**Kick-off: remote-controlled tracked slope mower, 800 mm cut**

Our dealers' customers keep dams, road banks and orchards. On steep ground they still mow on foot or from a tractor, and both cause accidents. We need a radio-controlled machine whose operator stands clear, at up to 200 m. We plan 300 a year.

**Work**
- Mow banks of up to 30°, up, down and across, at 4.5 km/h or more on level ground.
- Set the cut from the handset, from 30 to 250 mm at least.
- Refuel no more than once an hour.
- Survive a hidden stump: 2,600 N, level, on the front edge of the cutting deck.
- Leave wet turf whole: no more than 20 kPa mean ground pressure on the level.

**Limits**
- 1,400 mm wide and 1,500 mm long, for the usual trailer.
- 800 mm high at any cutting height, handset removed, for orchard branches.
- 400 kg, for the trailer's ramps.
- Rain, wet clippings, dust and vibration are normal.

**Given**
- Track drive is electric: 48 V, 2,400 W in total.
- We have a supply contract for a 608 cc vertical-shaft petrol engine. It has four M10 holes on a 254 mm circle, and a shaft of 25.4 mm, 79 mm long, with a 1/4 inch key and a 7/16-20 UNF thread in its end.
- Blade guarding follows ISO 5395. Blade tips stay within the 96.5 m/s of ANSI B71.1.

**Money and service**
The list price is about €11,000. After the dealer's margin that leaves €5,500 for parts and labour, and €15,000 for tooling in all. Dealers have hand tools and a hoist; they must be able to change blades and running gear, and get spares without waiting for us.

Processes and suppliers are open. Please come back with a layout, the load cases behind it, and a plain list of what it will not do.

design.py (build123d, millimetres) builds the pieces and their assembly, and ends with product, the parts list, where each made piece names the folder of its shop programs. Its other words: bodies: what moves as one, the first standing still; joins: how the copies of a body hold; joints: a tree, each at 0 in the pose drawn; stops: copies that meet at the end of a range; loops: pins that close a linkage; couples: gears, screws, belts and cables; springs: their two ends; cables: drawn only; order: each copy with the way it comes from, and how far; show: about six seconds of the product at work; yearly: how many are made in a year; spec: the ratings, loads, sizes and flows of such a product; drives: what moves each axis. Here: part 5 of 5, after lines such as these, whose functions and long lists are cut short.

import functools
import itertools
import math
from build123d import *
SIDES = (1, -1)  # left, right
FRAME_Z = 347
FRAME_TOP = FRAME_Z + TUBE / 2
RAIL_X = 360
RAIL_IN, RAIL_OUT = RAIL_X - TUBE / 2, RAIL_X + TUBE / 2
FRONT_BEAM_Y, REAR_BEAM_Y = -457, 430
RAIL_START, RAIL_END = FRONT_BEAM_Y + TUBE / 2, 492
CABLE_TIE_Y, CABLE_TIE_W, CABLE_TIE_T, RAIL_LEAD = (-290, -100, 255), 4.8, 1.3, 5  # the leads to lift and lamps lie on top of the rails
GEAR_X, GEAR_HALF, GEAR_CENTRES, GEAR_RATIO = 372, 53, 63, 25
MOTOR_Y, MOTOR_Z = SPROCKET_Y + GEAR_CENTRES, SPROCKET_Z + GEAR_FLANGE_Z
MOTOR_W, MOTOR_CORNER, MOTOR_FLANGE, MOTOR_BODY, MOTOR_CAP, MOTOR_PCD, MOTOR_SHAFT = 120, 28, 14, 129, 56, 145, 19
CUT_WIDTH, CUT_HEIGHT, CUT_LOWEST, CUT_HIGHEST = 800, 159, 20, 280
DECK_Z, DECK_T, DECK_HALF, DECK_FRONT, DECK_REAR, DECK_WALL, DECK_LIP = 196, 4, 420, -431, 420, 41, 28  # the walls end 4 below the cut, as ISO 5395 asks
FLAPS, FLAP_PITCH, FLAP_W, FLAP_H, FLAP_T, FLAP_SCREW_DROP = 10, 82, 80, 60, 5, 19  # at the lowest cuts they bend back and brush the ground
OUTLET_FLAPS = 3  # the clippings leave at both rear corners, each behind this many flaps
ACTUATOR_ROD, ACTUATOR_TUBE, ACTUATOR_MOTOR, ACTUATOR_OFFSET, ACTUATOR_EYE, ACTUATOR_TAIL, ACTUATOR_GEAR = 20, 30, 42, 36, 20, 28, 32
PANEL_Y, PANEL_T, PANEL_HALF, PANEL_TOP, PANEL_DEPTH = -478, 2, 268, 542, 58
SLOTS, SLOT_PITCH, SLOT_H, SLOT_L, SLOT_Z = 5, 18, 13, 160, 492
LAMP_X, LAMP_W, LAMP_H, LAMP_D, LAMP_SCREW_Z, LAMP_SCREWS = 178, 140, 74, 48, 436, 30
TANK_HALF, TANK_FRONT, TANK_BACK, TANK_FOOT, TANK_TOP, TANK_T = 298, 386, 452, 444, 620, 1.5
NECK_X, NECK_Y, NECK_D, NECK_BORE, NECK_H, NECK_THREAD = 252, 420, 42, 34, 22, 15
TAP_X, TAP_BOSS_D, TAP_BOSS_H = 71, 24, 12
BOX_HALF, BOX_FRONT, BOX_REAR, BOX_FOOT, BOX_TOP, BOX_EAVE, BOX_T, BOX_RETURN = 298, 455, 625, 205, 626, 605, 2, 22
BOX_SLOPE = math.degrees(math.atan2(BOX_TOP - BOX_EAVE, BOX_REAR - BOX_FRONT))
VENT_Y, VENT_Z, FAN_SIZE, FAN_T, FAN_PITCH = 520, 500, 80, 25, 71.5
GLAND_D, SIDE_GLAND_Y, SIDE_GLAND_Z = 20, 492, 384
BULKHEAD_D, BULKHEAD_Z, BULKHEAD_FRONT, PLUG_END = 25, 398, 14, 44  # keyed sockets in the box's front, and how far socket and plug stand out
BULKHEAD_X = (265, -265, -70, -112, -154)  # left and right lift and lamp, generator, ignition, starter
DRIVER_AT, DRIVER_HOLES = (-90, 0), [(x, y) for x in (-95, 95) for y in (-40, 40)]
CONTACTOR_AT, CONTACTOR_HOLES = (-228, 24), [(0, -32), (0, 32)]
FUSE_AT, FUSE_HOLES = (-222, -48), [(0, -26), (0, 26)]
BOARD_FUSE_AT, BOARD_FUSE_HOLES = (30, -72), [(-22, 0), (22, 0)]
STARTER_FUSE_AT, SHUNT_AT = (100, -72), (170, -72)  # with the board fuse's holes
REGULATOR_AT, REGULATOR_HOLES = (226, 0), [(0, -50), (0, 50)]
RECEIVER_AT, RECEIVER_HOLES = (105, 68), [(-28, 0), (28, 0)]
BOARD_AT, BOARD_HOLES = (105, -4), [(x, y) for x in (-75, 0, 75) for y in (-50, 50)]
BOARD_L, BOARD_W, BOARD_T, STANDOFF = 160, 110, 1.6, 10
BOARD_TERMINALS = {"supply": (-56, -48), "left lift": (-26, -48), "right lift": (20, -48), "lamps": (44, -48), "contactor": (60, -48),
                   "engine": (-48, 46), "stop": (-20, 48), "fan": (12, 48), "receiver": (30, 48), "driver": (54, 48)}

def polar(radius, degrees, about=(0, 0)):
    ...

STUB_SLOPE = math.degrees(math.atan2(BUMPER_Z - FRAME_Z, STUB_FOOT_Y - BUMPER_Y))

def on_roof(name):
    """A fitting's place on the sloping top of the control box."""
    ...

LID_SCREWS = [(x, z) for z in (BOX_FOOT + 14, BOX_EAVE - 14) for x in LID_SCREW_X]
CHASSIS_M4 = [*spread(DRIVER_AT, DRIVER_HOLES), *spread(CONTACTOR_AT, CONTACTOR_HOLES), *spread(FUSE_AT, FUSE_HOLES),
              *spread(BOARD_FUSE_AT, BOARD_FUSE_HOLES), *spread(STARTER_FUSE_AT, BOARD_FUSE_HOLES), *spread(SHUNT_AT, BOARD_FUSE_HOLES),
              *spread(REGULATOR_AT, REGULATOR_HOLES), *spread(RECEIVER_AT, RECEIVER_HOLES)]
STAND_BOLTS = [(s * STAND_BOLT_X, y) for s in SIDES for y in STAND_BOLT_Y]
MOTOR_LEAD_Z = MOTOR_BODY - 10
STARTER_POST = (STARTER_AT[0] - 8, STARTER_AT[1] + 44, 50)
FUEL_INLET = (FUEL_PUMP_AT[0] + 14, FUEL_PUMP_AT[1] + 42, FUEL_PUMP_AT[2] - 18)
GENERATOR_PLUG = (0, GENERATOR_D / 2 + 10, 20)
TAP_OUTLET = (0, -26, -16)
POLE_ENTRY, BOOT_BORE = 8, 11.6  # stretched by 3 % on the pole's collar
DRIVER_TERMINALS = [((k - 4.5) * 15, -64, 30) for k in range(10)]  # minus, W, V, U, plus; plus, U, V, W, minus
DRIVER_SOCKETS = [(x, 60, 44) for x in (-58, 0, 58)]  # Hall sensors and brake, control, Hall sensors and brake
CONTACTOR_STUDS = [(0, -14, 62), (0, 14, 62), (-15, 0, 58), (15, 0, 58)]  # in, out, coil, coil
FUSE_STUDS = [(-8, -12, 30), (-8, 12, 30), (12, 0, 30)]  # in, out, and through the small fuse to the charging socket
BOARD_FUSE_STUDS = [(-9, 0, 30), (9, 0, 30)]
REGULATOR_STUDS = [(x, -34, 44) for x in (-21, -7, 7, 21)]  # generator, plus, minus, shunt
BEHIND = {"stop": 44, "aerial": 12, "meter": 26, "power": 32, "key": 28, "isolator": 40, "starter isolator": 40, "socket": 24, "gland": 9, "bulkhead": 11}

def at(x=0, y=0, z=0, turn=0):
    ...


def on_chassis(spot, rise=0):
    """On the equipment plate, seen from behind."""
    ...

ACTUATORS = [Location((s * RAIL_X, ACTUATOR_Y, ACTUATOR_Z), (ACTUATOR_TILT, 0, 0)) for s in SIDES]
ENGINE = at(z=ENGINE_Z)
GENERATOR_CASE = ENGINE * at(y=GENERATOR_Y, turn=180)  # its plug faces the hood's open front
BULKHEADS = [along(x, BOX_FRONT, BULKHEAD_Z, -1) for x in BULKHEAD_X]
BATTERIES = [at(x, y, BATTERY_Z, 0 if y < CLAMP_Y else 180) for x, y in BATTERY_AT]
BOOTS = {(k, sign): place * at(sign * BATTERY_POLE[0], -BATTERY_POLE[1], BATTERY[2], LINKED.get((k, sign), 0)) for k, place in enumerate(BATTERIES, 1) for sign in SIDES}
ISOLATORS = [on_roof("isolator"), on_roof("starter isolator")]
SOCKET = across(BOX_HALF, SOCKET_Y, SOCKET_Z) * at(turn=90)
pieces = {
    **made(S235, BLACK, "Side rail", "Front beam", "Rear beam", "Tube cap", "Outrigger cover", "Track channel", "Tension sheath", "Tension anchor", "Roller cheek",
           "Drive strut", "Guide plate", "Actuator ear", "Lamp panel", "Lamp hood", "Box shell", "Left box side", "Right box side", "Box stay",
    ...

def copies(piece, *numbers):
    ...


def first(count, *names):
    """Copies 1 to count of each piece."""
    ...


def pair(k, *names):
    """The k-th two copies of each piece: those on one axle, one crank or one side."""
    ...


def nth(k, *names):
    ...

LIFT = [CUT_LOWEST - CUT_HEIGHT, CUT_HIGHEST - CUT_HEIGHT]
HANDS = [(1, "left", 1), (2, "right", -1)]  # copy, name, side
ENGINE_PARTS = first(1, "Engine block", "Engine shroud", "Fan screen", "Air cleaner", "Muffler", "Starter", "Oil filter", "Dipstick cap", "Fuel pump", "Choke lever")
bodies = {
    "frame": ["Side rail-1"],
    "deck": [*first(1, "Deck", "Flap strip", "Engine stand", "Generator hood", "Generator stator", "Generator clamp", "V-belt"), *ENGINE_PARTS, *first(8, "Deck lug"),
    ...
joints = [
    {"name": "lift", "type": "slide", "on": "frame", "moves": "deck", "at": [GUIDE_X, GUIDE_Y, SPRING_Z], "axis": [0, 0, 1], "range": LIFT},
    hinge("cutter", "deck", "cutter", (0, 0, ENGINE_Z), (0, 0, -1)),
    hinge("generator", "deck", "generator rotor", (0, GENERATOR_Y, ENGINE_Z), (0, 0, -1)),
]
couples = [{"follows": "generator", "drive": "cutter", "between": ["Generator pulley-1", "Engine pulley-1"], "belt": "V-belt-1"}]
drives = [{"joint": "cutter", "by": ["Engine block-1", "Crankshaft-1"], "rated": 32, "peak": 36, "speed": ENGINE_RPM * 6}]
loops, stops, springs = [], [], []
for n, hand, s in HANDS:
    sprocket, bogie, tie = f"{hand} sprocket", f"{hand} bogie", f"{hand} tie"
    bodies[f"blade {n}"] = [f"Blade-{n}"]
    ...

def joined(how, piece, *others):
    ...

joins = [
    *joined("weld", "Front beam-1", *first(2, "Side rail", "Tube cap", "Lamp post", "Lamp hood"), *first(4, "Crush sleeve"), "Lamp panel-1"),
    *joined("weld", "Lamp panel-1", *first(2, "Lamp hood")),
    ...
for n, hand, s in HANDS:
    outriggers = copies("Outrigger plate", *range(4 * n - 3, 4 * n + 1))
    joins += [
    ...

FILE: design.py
for k in range(1, 5):
    joins += [
        *joined("weld", f"Outrigger cover-{k}", *pair(k, "Outrigger plate")),
        *joined("weld", f"Outrigger pad-{k}", *pair(k, "Outrigger plate"), f"Outrigger cover-{k}"),
        *joined("press", f"Roller spacer-{k}", f"Roller bearing inner ring-{k}"),
        *joined("weld", f"Crank tube-{k}", *pair(k, "Crank arm"), f"Crank cheek-{k}"),
        *joined("press", f"Crank tube-{k}", *pair(k, "Crank bush")),
        *joined("press", f"Pivot sleeve-{k}", *pair(k, "Pivot bush")),
        *joined("press", f"Rocker-{k}", f"Rocker bush-{k}"),
        *joined("snap", f"Pivot pin-{k}", f"Pivot clip-{k}"), *joined("snap", f"Tie pin-{k}", f"Tie clip-{k}"),
    ]
for k in range(1, 9):
    joins += joined("press", f"Road wheel-{k}", *pair(k, "Wheel bearing outer ring")) + joined("snap", f"Hanger pin-{k}", f"Hanger clip-{k}")
for k, bush in enumerate([*first(8, "Wheel spacer", "Bogie spacer"), *first(4, "Idler spacer")], 1):
    joins += joined("press", bush, f"Wheel bearing inner ring-{k}")
for k in range(1, len(BATTERIES) + 1):
    joins += joined("press", f"Battery-{k}", *pair(k, "Pole boot"))
for k, pin in enumerate(first(2, "Actuator pin", "Fork pin"), 1):
    joins += joined("snap", pin, f"Actuator clip-{k}")


# Order of assembly

LEFT, RIGHT, FRONT, REAR, ABOVE, BELOW = (1, 0, 0), (-1, 0, 0), (0, -1, 0), (0, 1, 0), (0, 0, 1), (0, 0, -1)
ROOF = (0, *polar(1, 90 - BOX_SLOPE))


def put(way, travel, *names):
    return {"put": list(names), "from": list(way), "travel": travel}


def moved(path, *names):
    return {"put": list(names), "path": [list(move) for move in path]}


def start(*names):
    return {"put": list(names)}


def group(name, *steps):
    return {"group": name, "steps": list(steps)}


def from_both_sides(travel, k, *names):
    """The two copies on the k-th axle, each from its own end."""
    return [put(way, travel, *nth(n, *names)) for way, n in ((LEFT, 2 * k - 1), (RIGHT, 2 * k))]


def wheel_group(wheel, sleeve, bearing, k, spacers):
    near, far = from_both_sides(30, k, f"{bearing} inner ring", f"{bearing} outer ring")
    return group(wheel, start(wheel), near, put(RIGHT, 80, sleeve), far, put(LEFT, 20, spacers[0]), put(RIGHT, 20, spacers[1]))


def axle_steps(axle_copy, outward, k, washer_piece="Axle washer", nut_piece="Axle nut"):
    return [put(outward, 200, axle_copy), *from_both_sides(32, k, washer_piece), *from_both_sides(30, k, nut_piece)]


order = [start(*first(2, "Side rail")), put(FRONT, 60, "Front beam-1"), put(ABOVE, 60, "Rear beam-1"), put(REAR, 10, *copies("Tube cap", 3, 4)),
         put(FRONT, 60, *first(4, "Crush sleeve"))]
for n, hand, s in HANDS:
    outward, inward = (s, 0, 0), (-s, 0, 0)
    order += [
        put(outward, 70, f"Tube cap-{n}", *pair(n, "Pivot sleeve", "Outrigger pad"), f"Drive strut-{n}"), put(outward, 70, *copies("Outrigger plate", *range(4 * n - 3, 4 * n + 1))),
        put(ABOVE, 130, *pair(n, "Outrigger cover")), put(BELOW, 80, f"Tension sheath-{n}"), put(BELOW, 80, f"Track channel-{n}"), put(outward, 120, f"Bogie tube-{n}"),
        put(ABOVE, 20, f"Tension anchor-{n}"), put(ABOVE, 50, *pair(n, "Roller cheek", "Actuator ear"), *nth(n, "Tank post", "Lamp post")),
        put(REAR, 200, f"Drive plate-{n}"), put(inward, 20, f"Guide ledge-{n}"),
    ]
order += [
    put(ABOVE, 20, "Lamp panel-1"), put(ABOVE, 180, "Lamp hood-1"), put(ABOVE, 180, "Lamp hood-2"),
    group("box", start("Box shell-1"), put(LEFT, 10, "Left box side-1"), put(RIGHT, 10, "Right box side-1"),
          put(FRONT, 20, *first(4, "Plate stud")), put(REAR, 10, *first(len(LID_SCREWS), "Lid nut"))),
    put(REAR, 60, "@box"), put(ABOVE, 80, *first(2, "Box stay")),
    group("bumper", start("Bumper tube-1"), put((0, *polar(1, -STUB_SLOPE)), 20, *first(2, "Bumper stub")), put(REAR, 10, *first(2, "Bumper foot"))),
    put(FRONT, 40, "@bumper"), put(FRONT, 74, *first(4, "Bumper bolt")), moved([(0, 60, 0), (0, 0, 300)], *first(4, "Bumper nut")),

    put(REAR, 200, "Box fan-1"), put(LEFT, 16, *first(4, "Fan screw")), moved([(-9, 0, 0), (0, 0, 14), (-40, 0, 0), (0, 200, 0)], *copies("Fan nut", 1, 3)),
    moved([(-9, 0, 0), (0, 0, -14), (-40, 0, 0), (0, 200, 0)], *copies("Fan nut", 2, 4)),
    put(REAR, 200, "Equipment plate-1"), put(REAR, 20, *first(4, "Plate nut")),
    put(REAR, 200, *first(1, "Motor driver", "Contactor", "Main fuse", "Board fuse", "Starter fuse", "Battery shunt", "Charge regulator", "Radio receiver"), *first(6, "Board standoff")),
    put(REAR, 200, "Control board-1"), put(REAR, 12, *first(len(CHASSIS_M4), "Equipment screw"), *first(6, "Board screw")),
    put(LEFT, 30, "Cable gland-1", "Charging socket-1"), moved([(-12, 0, 0), (0, 200, 0)], "Gland nut-1"), moved([(-26, 0, 0), (0, 0, -22), (0, 200, 0)], "Socket nut-1"), put(RIGHT, 12, "Cable gland-2"), moved([(12, 0, 0), (0, 200, 0)], "Gland nut-2"),
    put(FRONT, 40, *first(len(BULKHEADS), "Bulkhead socket")), put(REAR, 200, *first(len(BULKHEADS), "Bulkhead nut")),
    put(ROOF, 20, "Aerial-1"), moved([[-16 * v for v in ROOF], (0, 70, 0), (0, 0, -40), (0, 100, 0)], "Aerial nut-1"),
    put(ROOF, 50, "Stop button body-1", "Stop button head-1"), *[put(ROOF, 50, *nth(k, "Isolator body", "Isolator knob")) for k in (1, 2)],
    put(ROOF, 50, *first(1, "Voltmeter", "Power button", "Key switch")),
    put([-v for v in ROOF], 45, *first(1, "Stop button nut", "Voltmeter nut", "Power button nut", "Key switch nut"), *first(2, "Isolator nut")),
    moved([(0, 0, 30), (0, 200, 0)], "Battery tray-1"),
    group("front batteries", start("Battery-2"), put(LEFT, 10, "Battery-1"), put(RIGHT, 10, "Battery-3"), put(ABOVE, 15, *first(6, "Pole boot"))),  # linked on the bench, with their end leads
    moved([(0, 0, 6), (0, 78, 0), (0, 0, 22), (0, 120, 0)], "@front batteries"),
    *[moved([(0, 0, 28), (0, 120, 0)], f"Battery-{k}") for k in (4, 5)], moved([(0, 0, 15), (0, 60, 0)], *copies("Pole boot", 7, 8, 9, 10)),
    group("battery clamp", start("Battery clamp-1"), put(BELOW, 10, "Battery pad-1")), moved([(0, 0, 16), (0, 120, 0)], "@battery clamp"),
    put(LEFT, 20, "Clamp screw-1"), moved([(-14, 0, 0), (0, 120, 0)], "Clamp nut-1"), put(RIGHT, 20, "Clamp screw-2"), moved([(14, 0, 0), (0, 120, 0)], "Clamp nut-2"),
]
for n, hand, s in HANDS:
    outward, inward = (s, 0, 0), (-s, 0, 0)
    order += [
        group(f"{hand} fork", start(f"Fork back-{n}"), put(FRONT, 10, *pair(n, "Fork cheek")), put(REAR, 10, f"Tension slider-{n}"), put(REAR, 10, f"Slider plug-{n}"),
              put(REAR, 16, f"Tension screw-{n}"), put(REAR, 140, f"Tension jam nut-{n}"), put(REAR, 120, f"Tension nut-{2 * n - 1}")),
        put(FRONT, 360, f"@{hand} fork"), put(REAR, 90, f"Tension nut-{2 * n}"),
        wheel_group(f"Idler-{n}", f"Idler sleeve-{n}", "Wheel bearing", 8 + n, pair(n, "Idler spacer")), put(FRONT, 150, f"@Idler-{n}"),
        *axle_steps(f"Idler axle-{n}", outward, 8 + n),
        wheel_group(f"Carrier roller-{n}", f"Roller sleeve-{n}", "Roller bearing", n, pair(n, "Roller spacer")), put(ABOVE, 60, f"@Carrier roller-{n}"),
        *axle_steps(f"Roller axle-{n}", outward, n, "Roller washer", "Roller nut"), put(outward, 200, f"Bogie axle-{4 + n}"), *from_both_sides(42, n, "Bogie journal"),
    ]
    for k, way, bush_way in ((2 * n - 1, LEFT, RIGHT), (2 * n, RIGHT, LEFT)):
        order += [group(f"rocker {k}", start(f"Rocker-{k}"), put(bush_way, 12, f"Rocker bush-{k}")), put(way, 42, f"@rocker {k}")]
    order += [*from_both_sides(32, 10 + n, "Axle washer"), *from_both_sides(30, 10 + n, "Axle nut")]
    for k in (2 * n - 1, 2 * n):
        for wheel, kind in ((k, "Wheel"), (k + 4, "Bogie")):
            order += [wheel_group(f"Road wheel-{wheel}", f"Wheel sleeve-{wheel}", "Wheel bearing", wheel, pair(k, f"{kind} spacer")),
                      put(BELOW, 110, f"@Road wheel-{wheel}"), *axle_steps(f"{kind} axle-{k}", outward, wheel)]
    order += [
        moved([(-4 * s, 0, 0), (0, 220, 0)], *nth(n, "Gearbox case", "Gearbox wheel", "Gearbox worm")),
        group(f"{hand} shaft", start(f"Drive shaft-{n}"), put(ABOVE, 10, f"Shaft key-{2 * n - 1}"), put(outward, 75, *nth(n, "Drive bearing inner ring", "Drive bearing outer ring")),
              put(inward, 190, f"Bearing housing-{n}"), put(outward, 60, f"Bearing circlip-{n}")), put(outward, 130, f"@{hand} shaft"),
        put(outward, 40, *copies("Gearbox screw", *range(4 * n - 3, 4 * n + 1))), put(ABOVE, 10, f"Shaft key-{2 * n}"),
        group(f"{hand} sprocket", start(f"Sprocket hub-{n}"), put(outward, 40, f"Sprocket-{n}")), put(outward, 70, f"@{hand} sprocket"),
        put(outward, 10, f"End washer-{n}"), put(outward, 24, f"End bolt-{n}"),
        put(ABOVE, 60, *nth(n, "Motor stator", "Motor rotor", "Motor brake", "Motor cap")), put(ABOVE, 30, *copies("Motor screw", *range(4 * n - 3, 4 * n + 1))),
    ]
    for k in (2 * n - 1, 2 * n):
        order += [
            put(inward, 24, f"Pivot bush-{2 * k - 1}"), put(outward, 24, f"Pivot bush-{2 * k}"),
            group(f"crank {k}", start(f"Crank tube-{k}"), put(inward, 32, f"Crank arm-{2 * k - 1}"), put(inward, 16, f"Crank arm-{2 * k}"), put(outward, 12, f"Crank cheek-{k}"),
                  put(inward, 24, f"Crank bush-{2 * k - 1}"), put(outward, 24, f"Crank bush-{2 * k}")),
            put(ABOVE, 60, f"@crank {k}"), put(outward, 100, f"Pivot pin-{k}"), put(ABOVE, 20, f"Pivot clip-{k}"),
        ]
order += [
    group("power unit", start("Engine stand-1"), moved([(-10, 0, 0), (0, 0, -60)], "Hood nut-1"), moved([(10, 0, 0), (0, 0, -60)], "Hood nut-2"),
          put(ABOVE, 90, *ENGINE_PARTS, "Crankshaft-1"), put(BELOW, 30, *first(4, "Engine bolt")),
          put(ABOVE, 50, "Generator stator-1", "Generator rotor-1"), put(BELOW, 60, "Generator clamp-1"), put(ABOVE, 40, *first(2, "Generator bolt")),
          put(LEFT, 10, "Crank key-1"), put(BELOW, 70, "Engine pulley-1", "Generator pulley-1"), put(BELOW, 10, "End washer-4"), put(BELOW, 24, "End bolt-3"),
          # Endless: it is bent into the grooves with the generator swung in. A new one goes in by the covers, round the crankshaft's end through the hole of the cutter hub,
          # and under the generator, which lifts out with its pulley
          {"put": ["V-belt-1"], "in_place": "wound"}),
    *[group(f"belt cover {k}", start(f"Belt cover-{k}"), put(RIGHT, 10, f"Belt cover nut-{2 * k - 1}"), put(LEFT, 10, f"Belt cover nut-{2 * k}")) for k in (1, 2)],
    group("deck", start("Deck-1"), put(ABOVE, 10, *first(8, "Deck lug"), *first(2, "Guide foot")), put(ABOVE, 40, *first(2, "Deck rib")),
          put(BELOW, 70, *first(FLAPS + 2 * OUTLET_FLAPS, "Flap")), put(BELOW, 60, "Flap strip-1", *first(2, "Outlet strip")),
          put(FRONT, 20, *first(FLAPS, "Flap screw")), put(REAR, 20, *first(FLAPS + 2 * OUTLET_FLAPS, "Flap screw")[FLAPS:]),
          put(ABOVE, 40, "@power unit"), put(BELOW, 30, *first(len(STAND_BOLTS), "Stand bolt")), put(ABOVE, 20, *first(len(STAND_BOLTS), "Stand nut")),
          put(FRONT, 45, "@belt cover 1"), put(REAR, 45, "@belt cover 2"), put(ABOVE, 180, "Generator hood-1"),
          put(LEFT, 18, *pair(1, "Hood screw"), "Belt cover screw-1"), put(RIGHT, 18, *pair(2, "Hood screw"), "Belt cover screw-2"),
          put(ABOVE, 40, *first(2, "Guide rod")), put(BELOW, 30, *first(2, "Guide bolt")),
          group("holder", start("Cutter hub-1"), put(BELOW, 14, "Blade holder-1")), put(BELOW, 80, "@holder"), put(BELOW, 20, "End washer-3"), put(BELOW, 50, "Cutter bolt-1"),
          put(BELOW, 10, *first(2, "Blade")), put(BELOW, 10, *first(2, "Blade bush")),
          moved([(0, 0, 6), (0, 60, 0)], *first(2, "Blade nut")), put(BELOW, 34, *first(2, "Blade bolt"))),
    put(BELOW, 620, "@deck"),
    *[group(f"guide {k}", start(f"Guide plate-{k}"), put(ABOVE, 12, f"Guide bush-{k}")) for k in (1, 2)], put(ABOVE, 250, "@guide 1"), put(ABOVE, 250, "@guide 2"),
    put(ABOVE, 10, *first(4, "Guide washer")), put(ABOVE, 30, *first(4, "Guide plate bolt")),
    put(ABOVE, 280, *first(2, "Deck spring")), put(ABOVE, 30, *first(2, "Spring cap")), put(ABOVE, 22, *first(2, "Spring nut")),
]
for n, hand, s in HANDS:
    outward, inward = (s, 0, 0), (-s, 0, 0)
    order += [
        put(ABOVE, 260, *pair(n, "Hanger")), put(inward, 32, *copies("Hanger pin", *range(4 * n - 3, 4 * n + 1))), put(ABOVE, 16, *copies("Hanger clip", *range(4 * n - 3, 4 * n + 1))),
        group(f"{hand} tie", start(f"Yoke-{n}"), put(inward, 16, f"Tie bar-{2 * n - 1}"), put(outward, 16, f"Tie bar-{2 * n}"), put(REAR, 40, f"Cushion guide-{n}"),
              put(REAR, 10, f"Rear cushion spring-{n}"), put(REAR, 100, f"Push rod-{n}"), put(FRONT, 70, f"Front cushion spring-{n}"),
              put(FRONT, 26, f"Cushion washer-{n}"), put(FRONT, 24, f"Cushion nut-{n}")),
        put(ABOVE, 60, f"@{hand} tie"), put(outward, 115, *pair(n, "Tie pin")), put(FRONT, 20, *pair(n, "Tie clip")),
        put(ABOVE, 70, *nth(n, "Actuator case", "Actuator motor", "Actuator rod")), moved([(-38.5 * s, 0, 0), (0, 0, 100)], *nth(n, "Actuator pin", "Fork pin")),
        put(ABOVE, 14, *copies("Actuator clip", n, n + 2)),
        {"put": [f"Track-{n}"], "in_place": "wound"},  # endless: it is levered over the wheels with the idler run back
        put(REAR, 70, *nth(n, "Lamp body", "Lamp lens")), moved([(0, 40, 0), (0, 0, 200)], *pair(n, "Lamp screw")),
    ]
order += [
    moved([(0, -16, 0), (0, 0, 300)], *first(len(BULKHEADS), "Lead plug")),
    group("tank", start("Tank shell-1"), put(REAR, 70, *first(2, "Tank end")), put(REAR, 10, "Tank back-1"), put(REAR, 10, *first(2, "Tank stud")), put(ABOVE, 10, "Tank neck-1"),
          put(BELOW, 10, "Tap boss-1", *first(2, "Tank tab")), put(BELOW, 14, "Fuel tap-1")),
    moved([(0, -16, 0), (0, 0, 250)], "@tank"), moved([(0, -60, 0), (0, 0, 300)], *first(4, "Tank bolt")),
    *[moved([(0, 75, 0), (0, 0, -60), (0, 135, 0)], *first(2, name)) for name in ("Tank washer", "Tank nut")],
    put(ABOVE, 16, "Fuel cap-1", "Fuel cap key-1"),
    {"put": first(2 * len(CABLE_TIE_Y), "Cable tie"), "in_place": "tied"},
    group("lid", start("Box lid-1"), put(FRONT, 10, "Lid gasket-1")), put(REAR, 10, "@lid"), put(REAR, 14, *first(len(LID_SCREWS), "Lid screw")),
    put(ABOVE, 20, "Handset-1", "Handset display-1", *first(2, "Handset stick")),
]

#
# 48 V rail: four 12 V 20 Ah batteries in series. Minus runs through the shunt; plus through the 125 A slow fuse, the left isolator (200 A) and the contactor (200 A)
#   to the motor driver, in 16 mm2: 60 A rated, 160 A for 10 s, of which the generator gives 50 A. The voltmeter reads at the driver.
#   The generator (2500 W, three cores of 6 mm2, 41 A each) feeds the rail behind the isolator, through the regulator and its 60 A fuse. The regulator reads the shunt
#   and its temperature sensor, and holds the batteries' charge to 6 A. The socket takes a charger of 3 A, through a 5 A fuse.
#   Each track motor: one channel of the driver, three orange phase leads of 6 mm2 (30 A rated, 80 A peak), and one lead for its Hall sensors, thermistor and brake.
#   The driver cuts back when a motor is hot. Downhill it returns 6 A at most, and nothing above 57 V; beyond that it brakes by shorting the windings.
# 12 V rail: the starter battery, through a 125 A fuse and the right isolator; 10 mm2 to the starter (100 A, briefly), and by the same lead the engine's coil charges it.
#   From there through a 25 A fuse, the key switch and the power button, in 4 mm2, to the control board, which has a 20 A fuse of its own.
#   Control board: a reversing pair of relays for each lift actuator (4.5 A), one relay for the lamps (3 A), one for the starter's solenoid (3 A), one that earths the
#   ignition when it drops, and one for the contactor's coil (1 A) and the carburettor's fuel valve (0.4 A); the fan (0.2 A) runs with the board. Each use has its own kind of plug.
# 5 V rail: the board's regulator (0.1 A), for its controller, the actuators' Hall sensors and the radio receiver, whose aerial stands on the roof; a four-core lead takes the
#   speed commands to the driver. The controller counts both sensors: it pauses the actuator that leads by 1 mm, stops both if one stalls, and ends the lift's travel.
# The stop button feeds all relay coils: pressed, it drops the contactor, so that the motors' brakes close, stops the lift and blocks the starter. It stops the engine twice over:
#   the ignition is earthed, and the fuel valve shuts, as it does if its lead breaks. The radio's failsafe does the same.
# Deck, actuators and lamps are unplugged at the box's front. Ring terminals, hose clips and the clips of the loom are left out

RED, DARK, ORANGE = "red rubber", "black rubber", "#f2621c rubber"
HEAVY, PHASE, LIGHT, MULTICORE = 7.5, 5, 2.5, 4


def spot(place, *point):
    return (place * Location(point)).position


def cable(d, finish, *runs):
    """Each run is a body and the corners of the cable's way on it; between two runs the cable hangs slack."""
    through = []
    for body, *corners in runs:
        corners = [Vector(corner) for corner in corners]
        legs = [b - a for a, b in itertools.pairwise(corners)]
        points = [(corners[0], legs[0])]
        for corner, before, after in zip(corners[1:], legs, legs[1:]):
            room = [leg.length * (0.95 if leg is legs[0] or leg is legs[-1] else 0.48) for leg in (before, after)]
            back = min(3.5 * d * math.tan(math.radians(before.get_angle(after) / 2)) + 1, *room)
            points += [(corner - before.normalized() * back, before), (corner + after.normalized() * back, after)]
        through += [[body, [round(v, 1) for v in point], [round(v, 3) for v in leg.normalized()]] for point, leg in [*points, (corners[-1], legs[-1])]]
    return [{"d": d, "finish": finish, "through": through}]


def wire(d, finish, *corners):
    return cable(d, finish, ("frame", *corners))


def twin(*runs, colours=(RED, DARK)):
    """Two light wires side by side."""
    return [lead for side, finish in zip(SIDES, colours)
            for lead in cable(LIGHT, finish, *[(body, *[Vector(corner) + Vector(1.3, 1.3, 0) * side for corner in corners]) for body, *corners in runs])]


def pole(k, sign):
    return spot(BOOTS[k, sign], 0, 0, POLE_ENTRY)


def from_pole(k, sign, end):
    """Out of a pole's boot, and up to the height of end."""
    bend = spot(BOOTS[k, sign], 0, 30, POLE_ENTRY)
    return [pole(k, sign), bend, behind(bend, z=end.Z)]


def behind(point, y=None, z=None, x=None):
    """The point, moved to this x, y or z."""
    return Vector(*(old if new is None else new for old, new in zip(point, (x, y, z))))


def from_board(name, *onward):
    """From a plug on the control board into the loom behind the equipment, and on."""
    plug = spot(on_chassis(BOARD_AT, STANDOFF), *BOARD_TERMINALS[name], BOARD_T)
    return ("frame", plug, behind(plug, LOOM_Y), *onward)


def under_roof(name):
    """The terminals of a panel fitting, and the way down from them."""
    return [spot(on_roof(name), 0, 0, -BEHIND[name] - 30), spot(on_roof(name), 0, 0, -BEHIND[name])]


def to_bulkhead(k):
    """From the loom over the battery clamp to the back of a socket."""
    return [Vector(BULKHEAD_X[k], y, z) for y, z in ((LOOM_Y, LOOM_Z), (BOX_FRONT + 40, BULKHEAD_Z), (BOX_FRONT + BEHIND["bulkhead"], BULKHEAD_Z))]


def from_plug(k, reach, *onward):
    """Out of the plug in that socket, straight for reach, and on."""
    return ("frame", spot(BULKHEADS[k], 0, 0, PLUG_END), spot(BULKHEADS[k], 0, 0, PLUG_END + reach), *onward)


def to_deck(d, finish, k, bend, tier, *onward):
    """From the plug in that socket through the bow, where it lies higher by tier, and down to the corners of its way on the deck."""
    z, down = BULKHEAD_Z + tier, onward[0]
    return cable(d, finish, from_plug(k, bend, (BOW_X, BOX_FRONT - PLUG_END - bend, z)), ("deck", (BOW_X, down.Y, z + BOW_RISE), behind(down, z=z + BOW_RISE), *onward))


LOOM_Y, LOOM_Z = 560, 412
BOW_X, BOW_RISE = -180, -sum(LIFT) / 2  # the deck's leads cross in a slack bow beside the generator's hood; it lies level at half lift
CHARGE_LEAD, CHARGE_BEND, ENGINE_LEAD, ENGINE_BEND = 13, 42, 6, 19  # diameter, and room for a bend
HOSE_BOW_X, HOSE_DROP, HOSE_BEND = 200, 70, 38  # the fuel hose bows out likewise, on the other side
BARS = [spot(on_chassis(DRIVER_AT), *terminal) for terminal in DRIVER_TERMINALS]
PLUGS = [spot(on_chassis(DRIVER_AT), x, y + 2, z) for x, y, z in DRIVER_SOCKETS]
CONTACTOR_OUT, CONTACTOR_IN, *COIL = [spot(on_chassis(CONTACTOR_AT), x, y, z - 3) for x, y, z in CONTACTOR_STUDS]
FUSE_IN, FUSE_OUT, SOCKET_FUSE = [spot(on_chassis(FUSE_AT), *stud) for stud in FUSE_STUDS]
BOARD_FUSE_IN, BOARD_FUSE_OUT, STARTER_FUSE_IN, STARTER_FUSE_OUT, SHUNT_OUT, SHUNT_IN = [
    spot(on_chassis(place), *stud) for place in (BOARD_FUSE_AT, STARTER_FUSE_AT, SHUNT_AT) for stud in BOARD_FUSE_STUDS]
CHARGE_AC, CHARGE_PLUS, CHARGE_MINUS, CHARGE_SENSE = [spot(on_chassis(REGULATOR_AT), *stud) for stud in REGULATOR_STUDS]
ISOLATOR_IN, ISOLATOR_OUT, SMALL_IN, SMALL_OUT = [spot(place, x, 0, -BEHIND["isolator"]) for place in ISOLATORS for x in (5, -5)]
SOCKET_PINS = spot(SOCKET, 0, 0, -BEHIND["socket"])
FAN_LEAD = Vector(BOX_HALF - BOX_T - FAN_T / 2, VENT_Y + FAN_SIZE / 2 - 0.2, VENT_Z)
RECEIVER, COAX = [spot(on_chassis(RECEIVER_AT), x, 0, 15) for x in (-8, 12)]
STARTER, EARTH, IGNITION = spot(ENGINE, *STARTER_POST), spot(ENGINE, -80, 110, 12), spot(ENGINE, 0, 122, 110)
GENERATOR = spot(GENERATOR_CASE, *GENERATOR_PLUG)
TAP, PUMP = spot(at(TAP_X, NECK_Y, TANK_FOOT - TAP_BOSS_H), *TAP_OUTLET), spot(ENGINE, *FUEL_INLET)

cables = [
    *wire(HEAVY, DARK, pole(3, 1), pole(2, -1)), *wire(HEAVY, DARK, pole(2, 1), pole(1, -1)),
    *wire(HEAVY, DARK, *from_pole(1, 1, SHUNT_IN), *from_pole(4, -1, SHUNT_IN)[::-1]),
    *wire(HEAVY, RED, *from_pole(4, 1, FUSE_IN), behind(FUSE_IN, LOOM_Y + 14), FUSE_IN),
    *wire(HEAVY, RED, FUSE_OUT, behind(FUSE_OUT, ISOLATOR_IN.Y), behind(ISOLATOR_IN, z=FUSE_OUT.Z + 50), ISOLATOR_IN),
    *wire(HEAVY, RED, ISOLATOR_OUT, behind(ISOLATOR_OUT, z=CONTACTOR_IN.Z + 12), CONTACTOR_IN),
    *[lead for bar in BARS[4:6] for lead in wire(HEAVY, RED, CONTACTOR_OUT, behind(CONTACTOR_OUT, LOOM_Y), behind(bar, LOOM_Y), bar)],
    *wire(HEAVY, DARK, *from_pole(3, -1, SHUNT_IN), behind(SHUNT_IN, LOOM_Y - 30), SHUNT_IN),
    *[lead for end in (*BARS[::9], CHARGE_MINUS) for lead in wire(HEAVY, DARK, SHUNT_OUT, behind(SHUNT_OUT, LOOM_Y), behind(end, LOOM_Y), end)],
    *wire(HEAVY, RED, CHARGE_PLUS, behind(CHARGE_PLUS, LOOM_Y + 20), behind(CONTACTOR_IN, LOOM_Y + 20), CONTACTOR_IN),
    *wire(MULTICORE, DARK, CHARGE_SENSE, behind(CHARGE_SENSE, LOOM_Y - 15), behind(SHUNT_IN, LOOM_Y - 15), SHUNT_IN),
    *[lead for finish, end in ((RED, SOCKET_FUSE), (DARK, BARS[0])) for lead in wire(LIGHT, finish, SOCKET_PINS, SOCKET_PINS - (80, 0, 0), behind(SOCKET_PINS, LOOM_Y) - (80, 0, 0), behind(end, LOOM_Y), end)],
    *[lead for finish, end in ((RED, BARS[5]), (DARK, BARS[9])) for lead in wire(LIGHT, finish, *under_roof("meter")[::-1], behind(end, LOOM_Y), end)],
    *wire(6, RED, *from_pole(5, 1, STARTER_FUSE_IN), behind(STARTER_FUSE_IN, LOOM_Y - 20), STARTER_FUSE_IN),
    *wire(6, RED, STARTER_FUSE_OUT, behind(STARTER_FUSE_OUT, LOOM_Y + 30), behind(SMALL_IN, LOOM_Y + 30, 520), behind(SMALL_IN, z=535), SMALL_IN),
    *wire(6, RED, SMALL_OUT, behind(SMALL_OUT, z=535), behind(SMALL_OUT, LOOM_Y + 40, 510), *[p + (3, 0, 0) for p in (behind(to_bulkhead(4)[0], LOOM_Y + 40), *to_bulkhead(4)[1:])]),
    *wire(6, DARK, *from_pole(5, -1, to_bulkhead(4)[0]), *[p - (3, 0, 0) for p in to_bulkhead(4)]),
    *wire(MULTICORE, RED, SMALL_OUT, behind(SMALL_OUT, z=535), behind(BOARD_FUSE_IN, LOOM_Y + 10), BOARD_FUSE_IN),
    *wire(MULTICORE, RED, BOARD_FUSE_OUT, behind(BOARD_FUSE_OUT, LOOM_Y), behind(under_roof("key")[0], LOOM_Y, 520), *under_roof("key")),
    *wire(MULTICORE, RED, *under_roof("key")[::-1], *[behind(under_roof(name)[0], LOOM_Y + 30, 515) for name in ("key", "power")], *under_roof("power")),
    *cable(MULTICORE, RED, from_board("supply", *under_roof("power"))), *cable(MULTICORE, DARK, from_board("supply", *from_pole(5, -1, SHUNT_IN)[::-1])),
    *twin(from_board("stop", behind(under_roof("stop")[0], z=510), *under_roof("stop"))), *twin(from_board("fan", behind(FAN_LEAD, LOOM_Y + 30, x=200), behind(FAN_LEAD, LOOM_Y + 30), FAN_LEAD)),
    *[lead for finish, stud in zip((RED, DARK), COIL) for lead in cable(LIGHT, finish, from_board("contactor", behind(stud, LOOM_Y), stud))],
    *cable(MULTICORE, DARK, from_board("receiver", behind(RECEIVER, LOOM_Y - 20), RECEIVER)), *wire(LIGHT, DARK, COAX, COAX + (0, 30, 0), *under_roof("aerial")),
    *cable(MULTICORE, DARK, from_board("driver", behind(PLUGS[1], z=PLUGS[1].Z + 30), PLUGS[1])),
    *wire(CHARGE_LEAD, DARK, CHARGE_AC, behind(CHARGE_AC, LOOM_Y + 20), behind(to_bulkhead(2)[0], LOOM_Y + 20), *to_bulkhead(2)[1:]), *cable(ENGINE_LEAD, DARK, from_board("engine", *to_bulkhead(3))),
    *to_deck(CHARGE_LEAD, DARK, 2, CHARGE_BEND, 0, GENERATOR - (2 * CHARGE_BEND, CHARGE_BEND, 0), GENERATOR - (0, CHARGE_BEND, 0), GENERATOR),
    *to_deck(ENGINE_LEAD, DARK, 3, ENGINE_BEND, 3, behind(IGNITION, STARTER.Y + ENGINE_BEND, x=-140), IGNITION + (-105, 34, 0), IGNITION + (0, 34, 0), IGNITION),
    *[lead for finish, tier, end in ((RED, -4, STARTER), (DARK, 10, EARTH)) for lead in to_deck(ENGINE_LEAD, finish, 4, ENGINE_BEND, tier, end + (0, ENGINE_BEND, 0), end)],
    *cable(9, DARK, ("frame", TAP, TAP + (0, -26, 0), TAP + (30, -26, -50), TAP + (105, -26, -HOSE_DROP)),
           ("deck", *[(x, PUMP.Y + HOSE_BEND, TAP.Z - HOSE_DROP + BOW_RISE) for x in (HOSE_BOW_X, PUMP.X)], PUMP + (0, HOSE_BEND, 0), PUMP)),
]
for n, hand, s in HANDS:
    lead, side = Vector(s * GEAR_X, MOTOR_Y - MOTOR_W / 2 - 5, MOTOR_Z + MOTOR_LEAD_Z), Vector(s * BOX_HALF, SIDE_GLAND_Y, SIDE_GLAND_Z)
    way_in = [lead, lead - (0, 40, 0), behind(side, x=lead.X - s * 6), behind(side, x=s * 250), behind(side, x=s * 205, z=LOOM_Z - 6)]
    plug = PLUGS[1 - s]
    ends = [[behind(bar, LOOM_Y - 15, LOOM_Z), behind(bar, LOOM_Y - 15), bar] for bar in (BARS[1:4] if s > 0 else BARS[6:9])]
    ends.append([behind(plug, LOOM_Y, LOOM_Z), behind(plug, LOOM_Y, plug.Z + 25), behind(plug, z=plug.Z + 25), plug])
    for k, end in enumerate(ends):
        a, b = polar(3.6, 45 + 90 * k)
        cables += wire(PHASE, ORANGE, *[p + shift for p, shift in zip(way_in, ((a, 0, b), (a, -b, b), *[(0, -b, -s * a)] * 3))], *end)

    cables += cable(RAIL_LEAD, DARK, from_board(f"{hand} lift", *to_bulkhead(n - 1))) + twin(from_board("lamps", *to_bulkhead(n - 1)))
    turn, on_rail, case = s * (BOX_HALF - 4), FRAME_TOP + RAIL_LEAD / 2, spot(ACTUATORS[n - 1], 0, -ACTUATOR_MOTOR / 2, ACTUATOR_TAIL + 16)
    corner = [(turn, BOX_FRONT - PLUG_END - 16, BULKHEAD_Z - 4), (turn, REAR_BEAM_Y - 4, BULKHEAD_Z - 12)]  # behind the swing of the rear crank
    cables += cable(RAIL_LEAD, DARK, from_plug(n - 1, 16, *corner, (s * (RAIL_X - 4), REAR_BEAM_Y - 4, on_rail), (s * (RAIL_X - 4), case.Y + 22, on_rail)),
                    (f"{hand} actuator", case + (0, 2, -6), case))
    lamp, on_rail, low = Vector(s * (LAMP_X - LAMP_W / 2 + 4), PANEL_Y + PANEL_T + LAMP_D + 2, SLOT_Z), FRAME_TOP + LIGHT / 2, FRAME_Z - 17
    cables += twin(from_plug(n - 1, 16, *[Vector(p) + (0, 0, 5) for p in corner], (s * (RAIL_X + 4), REAR_BEAM_Y + 2, on_rail), (s * (RAIL_X + 4), RAIL_START + 5, on_rail),
                             (s * (RAIL_IN - 3), RAIL_START + 5, on_rail + 1), (s * (RAIL_IN - 3), RAIL_START + 5, low), (lamp.X, RAIL_START + 5, low),
                             (lamp.X, RAIL_START + 24, FRAME_TOP), behind(lamp, RAIL_START + 24), lamp), colours=(DARK, DARK))

product = {
    "name": "Remote-controlled tracked slope mower",
    "yearly": 300,
    "pieces": pieces,
    "bodies": bodies,
    "joins": joins,
    "joints": joints,
    "stops": stops,
    "loops": loops,
    "couples": couples,
    "springs": springs,
    "drives": drives,
    "cables": cables,
    "order": order,
    "show": [
        {"move": {"lift": LIFT[1], "cutter": 720}, "seconds": 1.2},
        {"move": {"lift": 60 - CUT_HEIGHT, "cutter": 2160}, "seconds": 1.6},
        {"light": True, "move": {"left sprocket": 360, "right sprocket": 360, "cutter": 5040}, "seconds": 2, "steady": True},
        {"move": {"left sprocket": 540, "right sprocket": 180, "cutter": 6480}, "seconds": 1.2, "steady": True},
    ],
    "spec": {
        "size": [1250, 1310, 780],
        "grams": 337000, "volts": 48, "watts": 2400,
        "loads": [{"on": "Deck-1", "newtons": 2600, "way": [0, 1, 0], "at": [0, DECK_FRONT, DECK_Z - DECK_LIP / 2]}],  # a stump, against all that the tracks can push
        "work": [{"drive": "left lift rod", "by": "motor", "out": "lift", "travel": CUT_HIGHEST - CUT_LOWEST, "newtons": 450, "rated": 2500}],
    },
}
